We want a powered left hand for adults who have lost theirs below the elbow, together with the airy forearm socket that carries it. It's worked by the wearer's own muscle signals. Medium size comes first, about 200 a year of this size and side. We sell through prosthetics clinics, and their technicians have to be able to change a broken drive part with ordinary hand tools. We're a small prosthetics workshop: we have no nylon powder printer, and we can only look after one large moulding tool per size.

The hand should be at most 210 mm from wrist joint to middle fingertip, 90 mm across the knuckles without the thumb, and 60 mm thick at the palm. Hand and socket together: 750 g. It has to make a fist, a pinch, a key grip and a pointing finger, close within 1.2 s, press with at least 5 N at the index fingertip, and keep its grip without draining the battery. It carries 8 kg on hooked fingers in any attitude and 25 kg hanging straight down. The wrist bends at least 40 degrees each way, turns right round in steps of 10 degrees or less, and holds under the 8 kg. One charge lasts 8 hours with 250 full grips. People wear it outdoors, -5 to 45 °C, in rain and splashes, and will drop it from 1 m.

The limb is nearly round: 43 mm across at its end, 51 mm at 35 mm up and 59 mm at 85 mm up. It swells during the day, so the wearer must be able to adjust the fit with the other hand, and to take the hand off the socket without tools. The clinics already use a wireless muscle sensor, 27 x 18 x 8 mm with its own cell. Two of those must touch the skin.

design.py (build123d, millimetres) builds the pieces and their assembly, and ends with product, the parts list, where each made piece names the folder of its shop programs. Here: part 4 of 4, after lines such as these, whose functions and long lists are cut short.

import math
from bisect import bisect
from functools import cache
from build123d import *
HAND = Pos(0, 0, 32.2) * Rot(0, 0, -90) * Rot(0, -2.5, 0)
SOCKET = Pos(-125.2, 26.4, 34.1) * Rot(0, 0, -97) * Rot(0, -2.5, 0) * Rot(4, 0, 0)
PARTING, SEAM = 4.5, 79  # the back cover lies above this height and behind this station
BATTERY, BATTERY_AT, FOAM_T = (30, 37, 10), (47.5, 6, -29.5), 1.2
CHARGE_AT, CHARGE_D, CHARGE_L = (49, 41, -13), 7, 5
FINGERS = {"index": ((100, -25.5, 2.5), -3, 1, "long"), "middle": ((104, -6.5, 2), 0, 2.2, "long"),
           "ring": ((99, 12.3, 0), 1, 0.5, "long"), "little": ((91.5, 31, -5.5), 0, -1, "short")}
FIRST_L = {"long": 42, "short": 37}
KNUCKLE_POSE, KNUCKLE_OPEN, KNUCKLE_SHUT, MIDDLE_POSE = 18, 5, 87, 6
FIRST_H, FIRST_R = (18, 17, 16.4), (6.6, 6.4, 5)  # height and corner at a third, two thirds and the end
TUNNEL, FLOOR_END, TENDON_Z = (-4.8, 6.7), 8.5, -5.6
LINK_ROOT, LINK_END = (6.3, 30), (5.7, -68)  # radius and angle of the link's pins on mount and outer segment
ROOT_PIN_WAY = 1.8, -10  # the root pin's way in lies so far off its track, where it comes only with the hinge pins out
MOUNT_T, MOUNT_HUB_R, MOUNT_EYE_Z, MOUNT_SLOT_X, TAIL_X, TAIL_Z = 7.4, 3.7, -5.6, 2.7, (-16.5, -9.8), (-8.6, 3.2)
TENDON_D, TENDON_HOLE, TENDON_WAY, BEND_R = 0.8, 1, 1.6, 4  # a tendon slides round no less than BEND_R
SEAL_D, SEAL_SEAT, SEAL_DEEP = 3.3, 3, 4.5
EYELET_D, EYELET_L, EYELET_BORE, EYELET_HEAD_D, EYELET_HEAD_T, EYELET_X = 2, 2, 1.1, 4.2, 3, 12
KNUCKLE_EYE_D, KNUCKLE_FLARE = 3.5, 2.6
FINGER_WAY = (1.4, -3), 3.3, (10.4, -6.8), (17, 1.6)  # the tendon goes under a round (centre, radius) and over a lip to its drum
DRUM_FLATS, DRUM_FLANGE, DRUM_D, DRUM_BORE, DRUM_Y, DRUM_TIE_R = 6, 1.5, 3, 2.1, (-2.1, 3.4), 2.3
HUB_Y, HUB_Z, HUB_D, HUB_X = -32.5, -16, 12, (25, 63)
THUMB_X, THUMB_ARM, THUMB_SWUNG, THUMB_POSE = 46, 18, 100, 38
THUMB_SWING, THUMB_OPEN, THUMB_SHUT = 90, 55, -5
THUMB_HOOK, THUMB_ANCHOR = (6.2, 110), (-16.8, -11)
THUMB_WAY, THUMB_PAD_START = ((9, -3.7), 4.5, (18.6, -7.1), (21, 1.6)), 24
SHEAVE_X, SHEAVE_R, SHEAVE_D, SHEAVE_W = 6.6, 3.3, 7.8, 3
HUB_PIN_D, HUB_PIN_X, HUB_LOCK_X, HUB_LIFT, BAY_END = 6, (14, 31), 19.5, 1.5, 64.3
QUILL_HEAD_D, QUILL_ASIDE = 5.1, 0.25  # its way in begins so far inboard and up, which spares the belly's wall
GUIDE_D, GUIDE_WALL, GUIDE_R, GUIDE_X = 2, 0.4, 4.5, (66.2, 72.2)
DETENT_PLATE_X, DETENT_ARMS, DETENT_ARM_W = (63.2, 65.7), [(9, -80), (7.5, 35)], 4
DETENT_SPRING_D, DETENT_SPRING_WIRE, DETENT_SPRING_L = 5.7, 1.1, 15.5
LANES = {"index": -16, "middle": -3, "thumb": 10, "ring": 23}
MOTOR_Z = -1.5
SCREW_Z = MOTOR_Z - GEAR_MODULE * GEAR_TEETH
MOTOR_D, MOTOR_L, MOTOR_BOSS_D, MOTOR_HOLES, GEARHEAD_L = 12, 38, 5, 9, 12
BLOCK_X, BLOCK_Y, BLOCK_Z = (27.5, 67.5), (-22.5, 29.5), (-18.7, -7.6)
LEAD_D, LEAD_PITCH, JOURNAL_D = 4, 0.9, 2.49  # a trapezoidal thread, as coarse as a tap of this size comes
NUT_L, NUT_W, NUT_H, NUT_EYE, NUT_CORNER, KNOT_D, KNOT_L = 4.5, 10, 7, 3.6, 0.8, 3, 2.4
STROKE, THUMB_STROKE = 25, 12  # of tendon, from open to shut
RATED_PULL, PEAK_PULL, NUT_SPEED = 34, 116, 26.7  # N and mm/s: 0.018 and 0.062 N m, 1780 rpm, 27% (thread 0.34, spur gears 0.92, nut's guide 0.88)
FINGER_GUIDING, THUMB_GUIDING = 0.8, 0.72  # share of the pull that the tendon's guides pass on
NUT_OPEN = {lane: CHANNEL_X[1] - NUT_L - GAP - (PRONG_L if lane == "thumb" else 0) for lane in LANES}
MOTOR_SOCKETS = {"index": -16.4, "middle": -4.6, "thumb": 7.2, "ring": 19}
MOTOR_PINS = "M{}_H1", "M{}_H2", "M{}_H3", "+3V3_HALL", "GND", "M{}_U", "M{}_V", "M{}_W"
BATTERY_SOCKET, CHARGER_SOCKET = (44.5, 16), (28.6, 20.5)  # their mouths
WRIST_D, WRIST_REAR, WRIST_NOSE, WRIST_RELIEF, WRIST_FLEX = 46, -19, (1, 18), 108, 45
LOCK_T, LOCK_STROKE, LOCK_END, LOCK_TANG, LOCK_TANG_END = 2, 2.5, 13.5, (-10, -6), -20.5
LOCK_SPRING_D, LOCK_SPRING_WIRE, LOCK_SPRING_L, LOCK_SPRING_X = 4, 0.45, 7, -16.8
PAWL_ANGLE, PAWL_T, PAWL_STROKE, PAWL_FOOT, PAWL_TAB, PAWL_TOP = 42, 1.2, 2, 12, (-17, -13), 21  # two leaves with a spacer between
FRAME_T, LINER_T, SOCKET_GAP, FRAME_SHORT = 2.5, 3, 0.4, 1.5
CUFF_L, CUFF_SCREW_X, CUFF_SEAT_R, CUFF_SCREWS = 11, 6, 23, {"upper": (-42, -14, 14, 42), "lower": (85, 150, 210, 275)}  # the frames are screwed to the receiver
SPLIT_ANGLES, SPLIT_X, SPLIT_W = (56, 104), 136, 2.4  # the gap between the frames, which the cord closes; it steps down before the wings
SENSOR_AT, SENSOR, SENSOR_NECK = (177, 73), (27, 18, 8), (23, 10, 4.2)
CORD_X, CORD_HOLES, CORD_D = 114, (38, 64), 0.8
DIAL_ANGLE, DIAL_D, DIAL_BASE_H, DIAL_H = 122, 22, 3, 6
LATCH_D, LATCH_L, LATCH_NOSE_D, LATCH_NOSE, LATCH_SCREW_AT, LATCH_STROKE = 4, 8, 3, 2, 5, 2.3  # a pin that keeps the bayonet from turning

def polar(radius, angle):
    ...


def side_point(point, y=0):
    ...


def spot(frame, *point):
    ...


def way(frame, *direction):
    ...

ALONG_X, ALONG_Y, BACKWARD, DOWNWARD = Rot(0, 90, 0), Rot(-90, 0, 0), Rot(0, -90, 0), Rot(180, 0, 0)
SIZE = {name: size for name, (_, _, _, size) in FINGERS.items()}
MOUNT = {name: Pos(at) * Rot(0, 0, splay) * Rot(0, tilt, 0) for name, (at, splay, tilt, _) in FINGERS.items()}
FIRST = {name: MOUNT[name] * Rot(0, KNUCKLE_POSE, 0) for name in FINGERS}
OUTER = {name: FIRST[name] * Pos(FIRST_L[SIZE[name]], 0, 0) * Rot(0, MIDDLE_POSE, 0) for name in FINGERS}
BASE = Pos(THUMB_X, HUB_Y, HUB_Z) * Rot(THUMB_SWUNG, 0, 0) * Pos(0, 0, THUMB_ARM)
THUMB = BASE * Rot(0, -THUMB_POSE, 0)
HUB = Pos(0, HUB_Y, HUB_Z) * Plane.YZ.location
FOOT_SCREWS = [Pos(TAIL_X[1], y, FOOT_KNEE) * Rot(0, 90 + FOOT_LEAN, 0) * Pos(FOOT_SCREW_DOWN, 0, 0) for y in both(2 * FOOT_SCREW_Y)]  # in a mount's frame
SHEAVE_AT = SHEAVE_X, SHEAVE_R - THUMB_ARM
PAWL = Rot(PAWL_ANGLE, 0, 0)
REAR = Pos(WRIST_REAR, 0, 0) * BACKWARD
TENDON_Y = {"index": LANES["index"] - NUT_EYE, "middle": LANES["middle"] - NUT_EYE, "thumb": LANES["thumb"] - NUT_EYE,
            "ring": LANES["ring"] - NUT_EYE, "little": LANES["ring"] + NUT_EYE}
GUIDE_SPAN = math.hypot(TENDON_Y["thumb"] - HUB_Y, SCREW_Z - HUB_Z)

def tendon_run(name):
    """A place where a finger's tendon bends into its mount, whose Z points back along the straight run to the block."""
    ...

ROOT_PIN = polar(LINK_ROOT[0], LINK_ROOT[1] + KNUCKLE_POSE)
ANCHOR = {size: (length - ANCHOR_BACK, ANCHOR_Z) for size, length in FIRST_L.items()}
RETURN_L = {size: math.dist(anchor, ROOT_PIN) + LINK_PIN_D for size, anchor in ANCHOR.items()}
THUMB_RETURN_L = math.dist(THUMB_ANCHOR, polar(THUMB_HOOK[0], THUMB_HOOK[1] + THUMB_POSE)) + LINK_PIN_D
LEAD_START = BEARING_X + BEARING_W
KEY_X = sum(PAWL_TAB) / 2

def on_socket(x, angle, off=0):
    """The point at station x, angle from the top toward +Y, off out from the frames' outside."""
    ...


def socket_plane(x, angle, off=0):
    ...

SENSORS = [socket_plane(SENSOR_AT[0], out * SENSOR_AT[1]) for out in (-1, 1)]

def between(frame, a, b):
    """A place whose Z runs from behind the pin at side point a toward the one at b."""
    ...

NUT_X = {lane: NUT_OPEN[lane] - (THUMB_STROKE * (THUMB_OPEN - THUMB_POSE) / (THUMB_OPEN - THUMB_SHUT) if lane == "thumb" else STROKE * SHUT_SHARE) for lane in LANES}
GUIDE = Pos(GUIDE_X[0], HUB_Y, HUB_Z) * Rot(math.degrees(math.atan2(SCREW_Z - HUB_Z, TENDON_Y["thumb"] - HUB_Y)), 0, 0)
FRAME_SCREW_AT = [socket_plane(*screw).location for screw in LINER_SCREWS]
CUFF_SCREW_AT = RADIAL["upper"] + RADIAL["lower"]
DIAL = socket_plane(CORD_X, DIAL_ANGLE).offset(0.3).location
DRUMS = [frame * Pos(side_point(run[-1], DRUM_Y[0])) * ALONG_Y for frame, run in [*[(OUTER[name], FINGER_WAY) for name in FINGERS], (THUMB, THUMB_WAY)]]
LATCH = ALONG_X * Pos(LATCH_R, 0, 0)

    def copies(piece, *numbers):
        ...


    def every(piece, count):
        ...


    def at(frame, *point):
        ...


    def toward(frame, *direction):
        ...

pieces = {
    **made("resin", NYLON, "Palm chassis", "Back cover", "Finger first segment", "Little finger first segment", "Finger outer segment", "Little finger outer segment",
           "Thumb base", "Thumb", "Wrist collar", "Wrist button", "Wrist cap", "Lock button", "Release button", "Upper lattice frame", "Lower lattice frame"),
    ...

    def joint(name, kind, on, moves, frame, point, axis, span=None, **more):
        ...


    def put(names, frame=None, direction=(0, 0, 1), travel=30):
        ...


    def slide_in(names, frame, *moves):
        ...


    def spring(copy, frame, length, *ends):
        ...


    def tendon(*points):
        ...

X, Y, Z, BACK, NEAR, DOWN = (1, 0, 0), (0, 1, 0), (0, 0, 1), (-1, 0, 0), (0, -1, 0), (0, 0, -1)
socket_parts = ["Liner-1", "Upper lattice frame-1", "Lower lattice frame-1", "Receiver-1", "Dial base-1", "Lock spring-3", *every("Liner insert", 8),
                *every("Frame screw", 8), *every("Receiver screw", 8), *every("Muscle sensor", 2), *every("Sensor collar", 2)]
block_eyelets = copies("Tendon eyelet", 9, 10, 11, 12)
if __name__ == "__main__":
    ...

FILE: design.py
    bodies = {
        "coupling": ["Coupling-1", "Wrist bush-1", *socket_parts],
        "latch": ["Latch-1", "Release button-1", "Latch screw-1"],
        "dial": ["Dial knob-1"],
        "collar": ["Wrist collar-1", "Wrist spindle-1", "Wrist cap-1", "Coupling washer-1", "Coupling screw-1", "Wrist axle-1", *every("Lock spring", 2), *every("Collar nut", 5), *every("Spindle screw", 5)],
        "pawl": [*every("Pawl", 2), "Pawl spacer-1", "Lock button-1"],
        "lock": ["Lock plate-1", "Wrist button-1", "Button stem-1", "Stem screw-1"],
        "palm": ["Palm chassis-1", "Back cover-1", "Cover gasket-1", "Button rim-1", "Grip button-1", "Lamp window-1", "Palm pad-1", "Test port screw-1", "Battery-1", "Battery hatch-1", "Hatch gasket-1",
                 "Charging socket-1", "Hub pin-1", "Link pin-12", "Thumb quill-1", "Tendon guide-1", "Detent plate-1", "Detent spring-1", "Actuator block-1", "Motor plate-1", "Board carrier-1", "Main board-1",
                 *block_eyelets, "Guide insert-1", "Guide screw-1", *every("Tendon seal", 5), *every("Motor screw", 8), *every("Mount insert", 8), *every("Mount screw", 8),
                 *[copy for piece in ("Battery pad", "Wrist sector", "Rear cover screw", "Cover nut", "Carrier screw") for copy in every(piece, 2)],
                 *[copy for piece in ("Cover insert", "Plate screw", "Board insert", "Board screw") for copy in every(piece, 3)], *every("Cover screw", 2),
                 *[copy for piece in ("Knuckle mount", "Knuckle eyelet", "Block screw", "Gear motor", "Bearing outer ring", "Screw bush") for copy in every(piece, 4)]],
        "thumb base": ["Thumb base-1", "Detent ring-1", "Hinge pin-9", "Link pin-10", "Link pin-11", "Thumb spring-1", "Pivot cap-9", *copies("Pin plug", 5, 6)],
        "sheave": ["Thumb sheave-1"],
        "thumb": ["Thumb-1", "Thumb pad-1", "Tendon drum-5", "Drum insert-5", "Drum screw-5", "Pivot bush-5", "Link pin-9"],
    }
    # Metal and resin are bonded with epoxy, the chloroprene pads with rubber-toughened cyanoacrylate. All of it has cured before a joint is pinned, and no pin is bonded.
    joins = [[a, b, how] for b, how, names in (
        ("Palm chassis-1", "glue", [*every("Cover insert", 3), *every("Mount insert", 8), "Guide insert-1", *every("Wrist sector", 2), "Charging socket-1", "Thumb quill-1", "Detent plate-1"]),
        ("Hub pin-1", "press", ["Link pin-12"]), ("Battery hatch-1", "glue", ["Palm pad-1", "Battery pad-1"]), ("Actuator block-1", "glue", ["Battery pad-2"]),
        ("Actuator block-1", "press", block_eyelets),
        ("Palm chassis-1", "press", every("Tendon seal", 4)), ("Thumb quill-1", "press", ["Tendon seal-5"]),
        ("Back cover-1", "glue", ["Button rim-1", "Lamp window-1", "Grip button-1"]),
        ("Wrist collar-1", "glue", ["Wrist cap-1"]), ("Wrist button-1", "glue", ["Lock plate-1", "Button stem-1"]), ("Pawl spacer-1", "glue", [*every("Pawl", 2), "Lock button-1"]),
        ("Coupling-1", "press", ["Wrist bush-1"]),
        ("Liner-1", "press", every("Liner insert", 8)), ("Board carrier-1", "press", every("Board insert", 3)),  # knurled and set in hot
        ("Receiver-1", "snap", ["Liner-1"]), *[(f"Muscle sensor-{n}", "glue", [f"Sensor collar-{n}"]) for n in (1, 2)],
        ("Lower lattice frame-1", "glue", ["Dial base-1"]), ("Finger first segment-1", "glue", ["Key plate-1"]),
        ("Thumb base-1", "glue", ["Detent ring-1", "Pivot cap-9"]), ("Thumb base-1", "press", copies("Pin plug", 5, 6)),
        ("Thumb-1", "glue", ["Pivot bush-5", "Thumb pad-1", "Drum insert-5"])) for a in names]
    joints = [
        joint("wrist turn", "hinge", "coupling", "collar", HAND * REAR, (0, 0, 6), DOWN, after={"turn lock": PAWL_STROKE}, holds_by=["Pawl-1", "Coupling-1"]),
        joint("turn lock", "slide", "collar", "pawl", HAND * PAWL, (KEY_X, 0, PAWL_TOP), DOWN, [0, PAWL_STROKE]),
        joint("wrist flex", "hinge", "collar", "palm", HAND, (0, 0, 0), Y, [-WRIST_FLEX, WRIST_FLEX], after={"flex lock": LOCK_STROKE}, holds_by=["Lock plate-1", "Wrist sector-1"]),
        joint("flex lock", "slide", "collar", "lock", HAND, (LOCK_SPRING_X, 0, 0), Y, [0, LOCK_STROKE]),
        joint("thumb swing", "turn-slide", "palm", "thumb base", HAND, (THUMB_X, HUB_Y, HUB_Z), X, {"turn": [0, THUMB_SWING], "slide": [-HUB_LIFT, 0]},
              after={"thumb swing.slide": -HUB_LIFT}, holds_by=["Detent plate-1", "Detent ring-1"]),
        joint("sheave", "hinge", "thumb base", "sheave", HAND * BASE, side_point(SHEAVE_AT), Y),
        joint("thumb flex", "hinge", "thumb base", "thumb", HAND * BASE, (0, 0, 0), Y, [THUMB_POSE - THUMB_OPEN, THUMB_POSE - THUMB_SHUT]),
        joint("release", "slide", "coupling", "latch", SOCKET * LATCH, (0, 0, LATCH_SCREW_AT), Z, [0, LATCH_STROKE]),
        joint("dial", "hinge", "coupling", "dial", SOCKET * DIAL, (0, 0, DIAL_BASE_H), Z, holds_by=["Dial knob-1", "Dial base-1"]),  # it winds the cord, which draws the two frames together on the liner
    ]
    stops = [{"joint": "turn lock", "at": PAWL_STROKE, "between": ["Pawl-1", "Wrist collar-1"]}, {"joint": "flex lock", "at": LOCK_STROKE, "between": ["Lock plate-1", "Wrist collar-1"]},
             {"joint": "release", "at": LATCH_STROKE, "between": ["Release button-1", "Receiver-1"]},
             {"joint": "thumb flex", "at": THUMB_POSE - THUMB_OPEN, "between": ["Thumb-1", "Thumb base-1"]}]
    springs = [spring("Lock spring-1", HAND * Pos(LOCK_SPRING_X, LOCK_END, 0) * ALONG_Y, LOCK_SPRING_L, "lock", "collar"),
               spring("Lock spring-2", HAND * PAWL * Pos(LOCK_SPRING_X, 0, PAWL_FOOT - LOCK_SPRING_L), LOCK_SPRING_L, "collar", "pawl"),
               spring("Lock spring-3", SOCKET * LATCH * Pos(0, 0, LATCH_L), LOCK_SPRING_L, "latch", "coupling"),
               spring("Detent spring-1", HAND * HUB * Pos(0, 0, HUB_PIN_X[1]), DETENT_SPRING_L, "palm", "thumb base"),
               spring("Thumb spring-1", HAND * between(BASE, THUMB_ANCHOR, polar(THUMB_HOOK[0], THUMB_HOOK[1] + THUMB_POSE)), THUMB_RETURN_L, "thumb base", "thumb")]
    steps, loops, couples, drives = [], [], [], []

    # Supply. VBAT: the 2S battery, 7.4 V, 3.5 A fuse, to four three-phase bridges of 1.3 A rms and 2 A peak; +3V3: regulator on the board, 0.01 A.
    # +3V3_HALL: a second regulator, 0.08 A. It and the bridges are awake only while a drive moves: the hand listens on 3 mA, and is off, on 0.03 mA, after a long press on SW1.
    # Closing freely, a motor draws under 0.55 A. The screws lock themselves, so a grip is tightened one drive at a time, with 1.8 A for 0.1 s.
    # Motors 1 to 4 (index, middle, thumb, ring with little): bridges U2 to U5, sockets J1 to J4, one eight-wire lead each with phases and Hall encoder.
    # Battery with thermistor: J5. Charging socket: J6, 9 V to the charger U7, which gives 0.25 A up to 8.4 V, only between 0 and 45 C, and ends the charge by itself.
    # The muscle sensors carry their own cells and talk by radio, so no wire crosses the wrist.
    # The cables here are the socket's cord and the tendons: waxed, pre-stretched polyethylene braid. Each tendon is knotted in its nut before the motors go on,
    # is threaded out of the palm as the actuator goes in and through its finger as that goes on, and is tied to its drum and wound to length from outside.
    # To change one, the guide's screw and the block's come out, the gears slip off, and the motors lift away with their plate.
    def onto_drum(body, frame, guide, radius, lip, centre, arrives, leaves):
        """The tendon's last points: round the guide, and up to the drum's barrel."""
        under = [(body, frame, side_point(tuple(Vector(guide) + polar(radius + TENDON_D / 2, angle - 90))), side_point(polar(1, angle))) for angle in (arrives, leaves)]
        return under + [(body, frame, side_point(tuple(Vector(centre) + polar((DRUM_D + TENDON_D) / 2, leaves + 90))), side_point(polar(1, leaves)))]

    cables = [tendon(("thumb nut", HAND, (NUT_X["thumb"] + KNOT_L, TENDON_Y["thumb"], SCREW_Z), X), ("palm", HAND * GUIDE, (0, GUIDE_SPAN, 0), X),
                     ("palm", HAND * GUIDE, (GUIDE_X[1] - GUIDE_X[0], GUIDE_SPAN - GUIDE_R, 0), NEAR), ("palm", HAND * GUIDE, (GUIDE_X[1] - GUIDE_X[0], GUIDE_R, 0), NEAR),
                     ("palm", HAND * GUIDE, (0, 0, 0), BACK), ("thumb base", HAND * BASE, (SHEAVE_X, 0, -THUMB_ARM), BACK),
                     ("thumb base", HAND * BASE, side_point(tuple(Vector(SHEAVE_AT) + polar(SHEAVE_R, 143))), side_point(polar(1, 53))), *onto_drum("thumb", HAND * THUMB, *THUMB_WAY, 15, 55))]
    # The cord's two ends leave the dial, run round in the lower frame's groove, cross the gaps and are knotted in the upper frame
    lacing = [(CORD_HOLES[0], -FRAME_T), (CORD_HOLES[0] + 2, 0.5), (SPLIT_ANGLES[0] - 3, 0.5)]
    lacing += [(angle, -0.85) for angle in range(CORD_HOLES[1], 361 - CORD_HOLES[1], 29)] + [(360 - angle, off) for angle, off in reversed(lacing)]
    cables.append({"d": CORD_D, "finish": "grey plastic", "through": [
        ["coupling", list(spot(SOCKET, *on_socket(CORD_X, angle, off))), toward(SOCKET, *socket_plane(CORD_X, angle).y_dir)] for angle, off in lacing]})

    # ------------------------------------------------------------ Fingers
    for n, name in enumerate(FINGERS, 1):
        little = name == "little"
        inner, tip, grip = (f"Little finger {part}-1" if little else f"Finger {part}-{n}" for part in ("first segment", "outer segment", "pad"))
        links = every("Little cross link", 2) if little else copies("Cross link", 2 * n - 1, 2 * n)
        (root_pin, tip_pin), hinge_pins, caps, plates, eyelets = (copies(piece, 2 * n - 1, 2 * n) for piece in ("Link pin", "Hinge pin", "Pivot cap", "Stop plate", "Tendon eyelet"))
        base, root_bush, tip_bush, anchor, stopper = (f"{piece}-{n}" for piece in ("Knuckle mount", "Knuckle bush", "Pivot bush", "Anchor pin", "Pin plug"))
        shell = [inner, *eyelets, *caps, *plates]
        m, f, o, lane = HAND * MOUNT[name], HAND * FIRST[name], HAND * OUTER[name], "ring" if little else name
        bodies["palm"] += [root_bush, root_pin]
        opener, eye, winder, insert, lock = "Little return spring-1" if little else f"Return spring-{n}", *(f"{piece}-{n}" for piece in ("Knuckle eyelet", "Tendon drum", "Drum insert", "Drum screw"))
        bodies[f"{name} first"] = [*shell, anchor, stopper, opener, *hinge_pins] + ["Key plate-1"] * (name == "index")
        bodies[f"{name} outer"] = [tip, grip, tip_bush, tip_pin, winder, insert, lock]
        bodies[f"{name} links"] = links
        joins += [[root_bush, base, "press"], [eye, base, "press"], [stopper, inner, "press"]] + [[a, tip, "glue"] for a in (tip_bush, grip, insert)]
        joins += [[a, inner, "glue"] for a in shell[1:]]
        joints += [joint(f"{name} knuckle", "hinge", "palm", f"{name} first", m, (0, 0, 0), Y, [KNUCKLE_OPEN - KNUCKLE_POSE, KNUCKLE_SHUT - KNUCKLE_POSE], after={"wrist flex": 0, "wrist turn": 0}),
                   joint(f"{name} middle joint", "hinge", f"{name} first", f"{name} outer", o, (0, 0, 0), Y),
                   joint(f"{name} link", "hinge", "palm", f"{name} links", m, side_point(polar(*LINK_ROOT)), Y)]
        loops.append({"between": [f"{name} links", f"{name} outer"], "at": at(o, *side_point(polar(*LINK_END))), "axis": toward(o, *Y)})
        stops.append({"joint": f"{name} knuckle", "at": KNUCKLE_OPEN - KNUCKLE_POSE, "between": [plates[0], base]})
        springs.append(spring(opener, between(f, ANCHOR[SIZE[name]], ROOT_PIN), RETURN_L[SIZE[name]], f"{name} first", "palm"))
        cables.append(tendon((f"{lane} nut", HAND, (NUT_X[lane] + KNOT_L, TENDON_Y[name], SCREW_Z), X), ("palm", HAND, (BLOCK_X[1], TENDON_Y[name], SCREW_Z), X),
                             ("palm", HAND * tendon_run(name), (0, 0, SEAL_DEEP), DOWN), ("palm", m, (TAIL_X[0] + KNUCKLE_FLARE, 0, MOUNT_EYE_Z), X),
                             (f"{name} first", f, (EYELET_X, 0, TENDON_Z), X), (f"{name} first", f, (FIRST_L[SIZE[name]] - EYELET_X, 0, TENDON_Z), X),
                             *onto_drum(f"{name} outer", o, *FINGER_WAY, 0, 37)))
        steps.append({"group": f"{name} finger", "steps": [
            put(base), put(root_bush, m, NEAR), put(eye, m, BACK),
            {"group": f"{name} shell", "steps": [
                put(inner), put(eyelets[0], f, BACK), put(eyelets[1], f, X), put(caps, f, NEAR),
                {**put(plates, f, (-1, 0, -0.5)), "turn": {"at": at(f, FLOOR_END, 0, TUNNEL[0]), "axis": toward(f, *NEAR), "angle": 25}}]},  # a waxed pin lines them up while they cure
            put(f"@{name} shell", f, Z), put(opener, f, (1, 0, -0.1), 50),
            {"group": f"{name} tip", "steps": [
                put(tip), put(tip_bush, o, NEAR), put(insert, o, Y), put(grip, o, DOWN), put(tip_pin, o, Y), put(links[0], o, NEAR), put(links[1], o, Y)]},
            put(f"@{name} tip", f, (1, 0, -0.22), 60),
            {**put(root_pin, m, Y), "aside": {copy: toward(f, *side_point(polar(-ROOT_PIN_WAY[0], ROOT_PIN_WAY[1]))) for copy in shell}},
            put(hinge_pins[0], m, Y), put(anchor, m, Y), put(stopper, m, Y), put(hinge_pins[1], m, Y),  # a loop of thread draws the spring's hook up to the anchor pin
        ] + [put("Key plate-1", m, NEAR)] * (name == "index")})

    # ------------------------------------------------------------ Drives
    for n, lane in enumerate(LANES, 1):
        driven = "thumb flex" if lane == "thumb" else f"{lane} knuckle"
        case, rotor, screw, slider, ring = (f"{piece}-{n}" for piece in ("Gear motor", "Gear motor shaft", "Lead screw", "Drive nut", "Bearing inner ring"))
        pinion, wheel = copies("Spur gear", 2 * n - 1, 2 * n)
        slider = "Twin drive nut-1" if lane == "ring" else slider
        pull = THUMB_STROKE / (THUMB_OPEN - THUMB_SHUT) if lane == "thumb" else STROKE / (KNUCKLE_SHUT - KNUCKLE_OPEN)  # mm of tendon a degree
        bodies |= {f"{lane} rotor": [rotor, pinion], f"{lane} screw": [screw, wheel, ring], f"{lane} nut": [slider]}
        # the bearing is a line-to-line fit, held between the block's shoulder and the screw's collar
        joins += [[ring, screw, "press"], [f"Bearing outer ring-{n}", "Actuator block-1", "press"], [f"Screw bush-{n}", "Actuator block-1", "press"]]
        joints += [joint(f"{lane} rotor", "hinge", "palm", f"{lane} rotor", HAND, (BLOCK_X[0], LANES[lane], MOTOR_Z), X),
                   joint(f"{lane} screw", "hinge", "palm", f"{lane} screw", HAND, (LEAD_START, LANES[lane], SCREW_Z), X),
                   joint(f"{lane} nut", "slide", "palm", f"{lane} nut", HAND, (NUT_X[lane], LANES[lane], SCREW_Z), BACK,
                         [NUT_X[lane] - NUT_OPEN[lane], NUT_X[lane] - NUT_OPEN[lane] + (THUMB_STROKE if lane == "thumb" else STROKE)])]
        # a mean ratio: the tendon's arm grows from 13.5 to 21 mm as a finger shuts, and from 9.7 to 12.6 on the thumb
        couples += [{"follows": f"{lane} nut", "drive": driven, "ratio": pull, "cable": True},
                    {"follows": f"{lane} screw", "drive": f"{lane} nut", "ratio": 360 / LEAD_PITCH, "between": [screw, slider]},
                    {"follows": f"{lane} rotor", "drive": f"{lane} screw", "ratio": -1, "between": [pinion, wheel]}]
        arm = math.degrees(pull) / 1000 * (THUMB_GUIDING if lane == "thumb" else FINGER_GUIDING)
        drives.append({"joint": driven, "by": [case, rotor], "rated": round(RATED_PULL * arm, 2), "peak": round(PEAK_PULL * arm, 2), "speed": round(NUT_SPEED / pull)})
    couples.append({"follows": "little knuckle", "drive": "ring nut", "ratio": (KNUCKLE_SHUT - KNUCKLE_OPEN) / STROKE, "cable": True})  # it shares the ring finger's torque

    # ------------------------------------------------------------ Wiring
    def lead(name, unit, ref, start, out, row, pitch, run, wires):
        """The wires that a bought unit comes with, crimped into a plug for the board."""
        return {"name": name, "after": "Main board-1",
                "ends": {"unit": {"on": unit, "by": "lead", "at": at(HAND, *start), "out": toward(HAND, *out), "row": toward(HAND, *row), "pitch": pitch},
                         "board": {"board": "Main board-1", "ref": ref, "keyed": "each lead goes straight up to its socket and carries its number"}},
                "runs": [["unit", run[0], *[at(HAND, *point) for point in run[1:]], "board"]],
                "wires": [[net, f"unit.{pin}", f"board.{pin}", kind, amps] for pin, (net, kind, amps) in enumerate(wires, 1)]}

    MOTOR_WIRES = [(f"AWG32 PTFE {colour}", 0.02) for colour in ("green", "blue", "grey", "red", "black")] + [(f"AWG28 PTFE {colour}", 0.55) for colour in ("brown", "orange", "yellow")]
    TAIL = BLOCK_X[0] + MOTOR_L
    harnesses = [lead(f"{lane.capitalize()} motor", f"Gear motor-{n}", f"J{n}", (TAIL, y, MOTOR_Z - 2), X, Y, 0.9, [23, (TAIL + 7.5, (y + MOTOR_SOCKETS[lane]) / 2, 2.5)],
                      [(pin.format(n), *wire) for pin, wire in zip(MOTOR_PINS, MOTOR_WIRES)]) for n, (lane, y) in enumerate(LANES.items(), 1)]
    harnesses += [
        lead("Battery", "Battery-1", "J5", (BATTERY_SOCKET[0], BATTERY_AT[1] + BATTERY[1] / 2, BATTERY_AT[2] + 6.5), Y, BACK, 1.6, [54, (BATTERY_SOCKET[0], 31.5, -16), (BATTERY_SOCKET[0], 31.5, 2)],
             [("BAT+", "AWG24 PTFE red", 2), ("NTC", "AWG28 PTFE white", 0.01), ("GND", "AWG24 PTFE black", 2)]),
        lead("Charger", "Charging socket-1", "J6", Vector(CHARGE_AT) - (0, CHARGE_L, 0), NEAR, BACK, 1.5, [46, (41, 34.3, -7), (36, 31.3, 1), (CHARGER_SOCKET[0] + 2, 27.5, 7)],
             [("CHARGE", "AWG30 PTFE red", 0.25), ("GND", "AWG30 PTFE black", 0.25)])]

    # ------------------------------------------------------------ Order of assembly
    order = steps + [
        {"group": "thumb", "steps": [
            put("Thumb base-1"), put("Detent ring-1", HAND, X), put("Pivot cap-9", HAND * BASE, Y), put("Thumb sheave-1", HAND * BASE, Z), put("Link pin-11", HAND * BASE, NEAR),
            put("Thumb spring-1", HAND * BASE, (1, 0, 1.25)), put("Link pin-10", HAND * BASE, NEAR),  # its other hook is drawn over the thumb's pin through the open back of the joint
            {"group": "thumb tip", "steps": [put("Thumb-1"), put("Pivot bush-5", HAND * BASE, NEAR), put(["Link pin-9", "Drum insert-5"], HAND * BASE, Y), put("Thumb pad-1", HAND * THUMB, DOWN)]},
            put("@thumb tip", HAND * BASE, (1, 0, 1.25), 50), put("Hinge pin-9", HAND * BASE, NEAR), put(copies("Pin plug", 5, 6), HAND * BASE, NEAR)]},

        {"group": "actuator", "steps": [
            put("Actuator block-1"), put(every("Screw bush", 4), HAND, X), put(block_eyelets, HAND, X), put("Battery pad-2", HAND, DOWN), put([*every("Drive nut", 3), "Twin drive nut-1"], HAND, Z),
            put(every("Bearing outer ring", 4) + every("Bearing inner ring", 4), HAND, BACK), put(every("Lead screw", 4), HAND, BACK, 50),
            {"group": "motors", "steps": [put("Motor plate-1"), put(every("Gear motor", 4) + every("Gear motor shaft", 4), HAND, X), put(every("Motor screw", 8), HAND, BACK)]},
            put("@motors", HAND, BACK, 50), put(every("Plate screw", 3), HAND, BACK), put(copies("Spur gear", 1, 3, 5, 7), HAND, BACK), put(copies("Spur gear", 2, 4, 6, 8), HAND, BACK),
            {"group": "carrier", "steps": [put("Board carrier-1"), put(every("Board insert", 3), HAND, Z)]}, put("@carrier", HAND, Z), put(every("Carrier screw", 2), HAND, BACK)]},
        {"group": "wrist", "steps": [
            put("Wrist collar-1"), put(every("Collar nut", 5), HAND, X), put("Lock plate-1", HAND, BACK),
            {"group": "pawl", "steps": [put("Pawl spacer-1"), put("Pawl-1", HAND * PAWL, Y), put("Pawl-2", HAND * PAWL, NEAR)]}, put("@pawl", HAND, BACK), put(every("Lock spring", 2), HAND, BACK),
            put("Lock button-1", HAND * PAWL, Z), put("Wrist spindle-1", HAND, BACK), put(every("Spindle screw", 5), HAND, BACK),
            {"group": "coupling", "steps": [put("Coupling-1"), put("Wrist bush-1", HAND, X)]}, put("@coupling", HAND, BACK),
            put("Coupling washer-1", HAND, BACK), put("Coupling screw-1", HAND, BACK)]},
        {"group": "cover", "steps": [put("Back cover-1"), put("Button rim-1", HAND, Z), put("Grip button-1", HAND, DOWN), put("Lamp window-1", HAND, Z)]},
        {"group": "socket", "steps": [
            put("Liner-1"), *[put(f"Liner insert-{n}", SOCKET * place) for n, place in enumerate(FRAME_SCREW_AT, 1)],
            put("Receiver-1", SOCKET, BACK), slide_in("Lower lattice frame-1", SOCKET, (-CUFF_L - 1, 0, 0), (-210, 0, -13)),
            *[put(f"{piece}-{n}", SOCKET * plane.location) for n, plane in enumerate(SENSORS, 1) for piece in ("Muscle sensor", "Sensor collar")],
            {**put("Upper lattice frame-1", SOCKET, Z, 70),  # the liner's soft wings are pinched in, and the sensors with them
             "aside": {f"{piece}-{n}": toward(SOCKET, *plane.z_dir * -SENSOR_NECK[2]) for n, plane in enumerate(SENSORS, 1) for piece in ("Muscle sensor", "Sensor collar")}},
            *[put(f"Receiver screw-{n}", SOCKET * place) for n, place in enumerate(CUFF_SCREW_AT, 1)],
            put("Lock spring-3", SOCKET, BACK), put("Latch-1", SOCKET, BACK), put("Release button-1", SOCKET, DOWN), put("Latch screw-1", SOCKET, DOWN),
            *[put(f"Frame screw-{n}", SOCKET * place) for n, place in enumerate(FRAME_SCREW_AT, 1)], put(["Dial base-1", "Dial knob-1"], SOCKET * DIAL)]},
        {"group": "quill", "steps": [put("Thumb quill-1"), put("Tendon seal-5", HAND, BACK)]},
        {"group": "hatch", "steps": [put("Battery hatch-1"), put("Battery pad-1", HAND, Z), put("Palm pad-1", HAND, DOWN)]},
        put("Palm chassis-1"), put(every("Cover insert", 2), HAND, Z), put("Cover insert-3", HAND, NEAR), put(every("Cover nut", 2), HAND, BACK),
        *[put(copies("Mount insert", 2 * n - 1, 2 * n), HAND * MOUNT[name] * FOOT_SCREWS[0]) for n, name in enumerate(FINGERS, 1)],
        put("Guide insert-1", HAND, Z), put(every("Wrist sector", 2), HAND, BACK), put("Charging socket-1", HAND, Y),
        slide_in("Detent plate-1", HAND, (-1.6, 0, 0), (0, *polar(3, 180 - DETENT_ARMS[1][1])), (0, -30, 0)), slide_in("@thumb", HAND * BASE, (-1.4, 0, 0), (0, 0, 40)),
        slide_in("@quill", HAND, (7.1, 0, 0), (0, QUILL_ASIDE, QUILL_ASIDE), (2.1, 0, 0), (0, 12, 6), (-5, 0, 0), (0, 0, 40)), put("Detent spring-1", HAND, BACK, 40), put("Hub pin-1", HAND, BACK), put("Link pin-12", HAND, DOWN),
        slide_in("@actuator", HAND, (0, -1.4, 4.4), (0, 0, 40)),
        put("Battery-1", HAND, DOWN), put("Hatch gasket-1", HAND, DOWN), put("@hatch", HAND, DOWN), put(every("Block screw", 4), HAND, DOWN),
        slide_in("Tendon guide-1", HAND, (1.7, 0, 0), (0, 4, 0), (0, 0, 40)), put("Guide screw-1", HAND, Z), put("Main board-1", HAND, Z), put(every("Board screw", 3), HAND, Z),
        put("Tendon drum-5", HAND * DRUMS[-1]), put("Drum screw-5", HAND * DRUMS[-1]),
        *[step for n, name in enumerate(FINGERS, 1) for step in (
            slide_in(f"Tendon seal-{n}", HAND, way(tendon_run(name), 0, 0, -SEAL_DEEP), way(MOUNT[name], 30, 0, 0)), put(f"@{name} finger", HAND * MOUNT[name], X, 40),
            put(copies("Mount screw", 2 * n - 1, 2 * n), HAND * MOUNT[name] * FOOT_SCREWS[0]), put(f"Tendon drum-{n}", HAND * DRUMS[n - 1]), put(f"Drum screw-{n}", HAND * DRUMS[n - 1]))],
        put("Cover gasket-1", HAND, Z), put("@cover", HAND, Z), put(every("Cover screw", 2) + every("Rear cover screw", 2), HAND, Z), put("Test port screw-1", HAND, NEAR),
        put("@wrist", HAND, BACK, 40), put("Wrist axle-1", HAND, Y, 50),
        {"group": "button", "steps": [put("Wrist button-1"), put("Button stem-1", HAND, Y)]}, put("@button", HAND, NEAR, 55), put("Stem screw-1", HAND, Y),
        put("Wrist cap-1", HAND, Y), put("@socket", HAND, NEAR, 60)]

    def grip(seconds, index, others, thumb, swing=0, turn=-45, flex=-WRIST_FLEX):
        fingers = {"index knuckle": index, "middle knuckle": others, "ring knuckle": others}
        return {"move": {**fingers, "thumb flex": thumb, "thumb swing.turn": swing, "wrist turn": turn, "wrist flex": flex}, "seconds": seconds}

    def swung(step):
        """The hub rides up on its detent, and drops into the next groove."""
        return [{"move": {"thumb swing.slide": -HUB_LIFT}, "seconds": 0.1}, step, {"move": {"thumb swing.slide": 0}, "seconds": 0.1}]

    product = {
        "name": "Prosthetic bionic hand with lattice socket",
        "yearly": 200,  # of this size and side
        "pieces": pieces, "bodies": bodies, "joins": joins, "joints": joints, "stops": stops, "loops": loops, "couples": couples,
        "springs": springs, "cables": cables, "harnesses": harnesses, "drives": drives, "order": order,
        # 8 kg on four hooked fingers in any attitude, 25 kg hanging straight down. That is over the motors' lasting torque: the self-locking screws hold it.
        "tools": [{"on": bodies[f"{name} first"][0], "at": at(HAND * FIRST[name], 25, 0, -FIRST_H[1] / 2), "payload_kg": 2} for name in FINGERS],
        "stands": False, "mounted": ["Liner-1", "Coupling-1"],  # it is worn: the forearm carries the liner, and the socket's receiver the coupling
        "show": [{"move": {"flex lock": LOCK_STROKE, "turn lock": PAWL_STROKE}, "seconds": 0.2},
                 grip(0.9, -12, -12, 0, turn=0), grip(0.7, -12, -12, -15),  # open, then turned
                 grip(0.9, 66, 66, -15), grip(0.4, 66, 66, 32), grip(0.8, -12, 66, -15),  # fist, key grip, pointing
                 *swung(grip(0.8, -12, -12, -15, THUMB_SWING)), grip(0.7, 32, 10, 0, THUMB_SWING),  # thumb opposed, pinch
                 grip(0.3, 10, 0, -10, THUMB_SWING), *swung(grip(0.6, 0, 0, 0, turn=0)), grip(0.6, 0, 0, 0, turn=0, flex=0), {"move": {"flex lock": 0, "turn lock": 0}, "seconds": 0.2}],
        "spec": {"grams": 750, "volts": 7.4, "run_hours": 8, "use": "outdoor", "celsius": [-5, 45], "drop_mm": 1000,
                 "loads": [{"on": "Receiver-1", "newtons": 250, "way": toward(SOCKET, *BACK)}, {"on": "Receiver-1", "newtons": 80, "way": toward(SOCKET, *DOWN)},
                           {"on": "Palm chassis-1", "newtons": 250, "way": toward(HAND, *X), "at": at(HAND, SEAM + 10, 0, -20)},
                           {"on": "Palm chassis-1", "newtons": 80, "way": toward(HAND, *DOWN), "at": at(HAND, SEAM + 10, 0, -20)}]},
    }
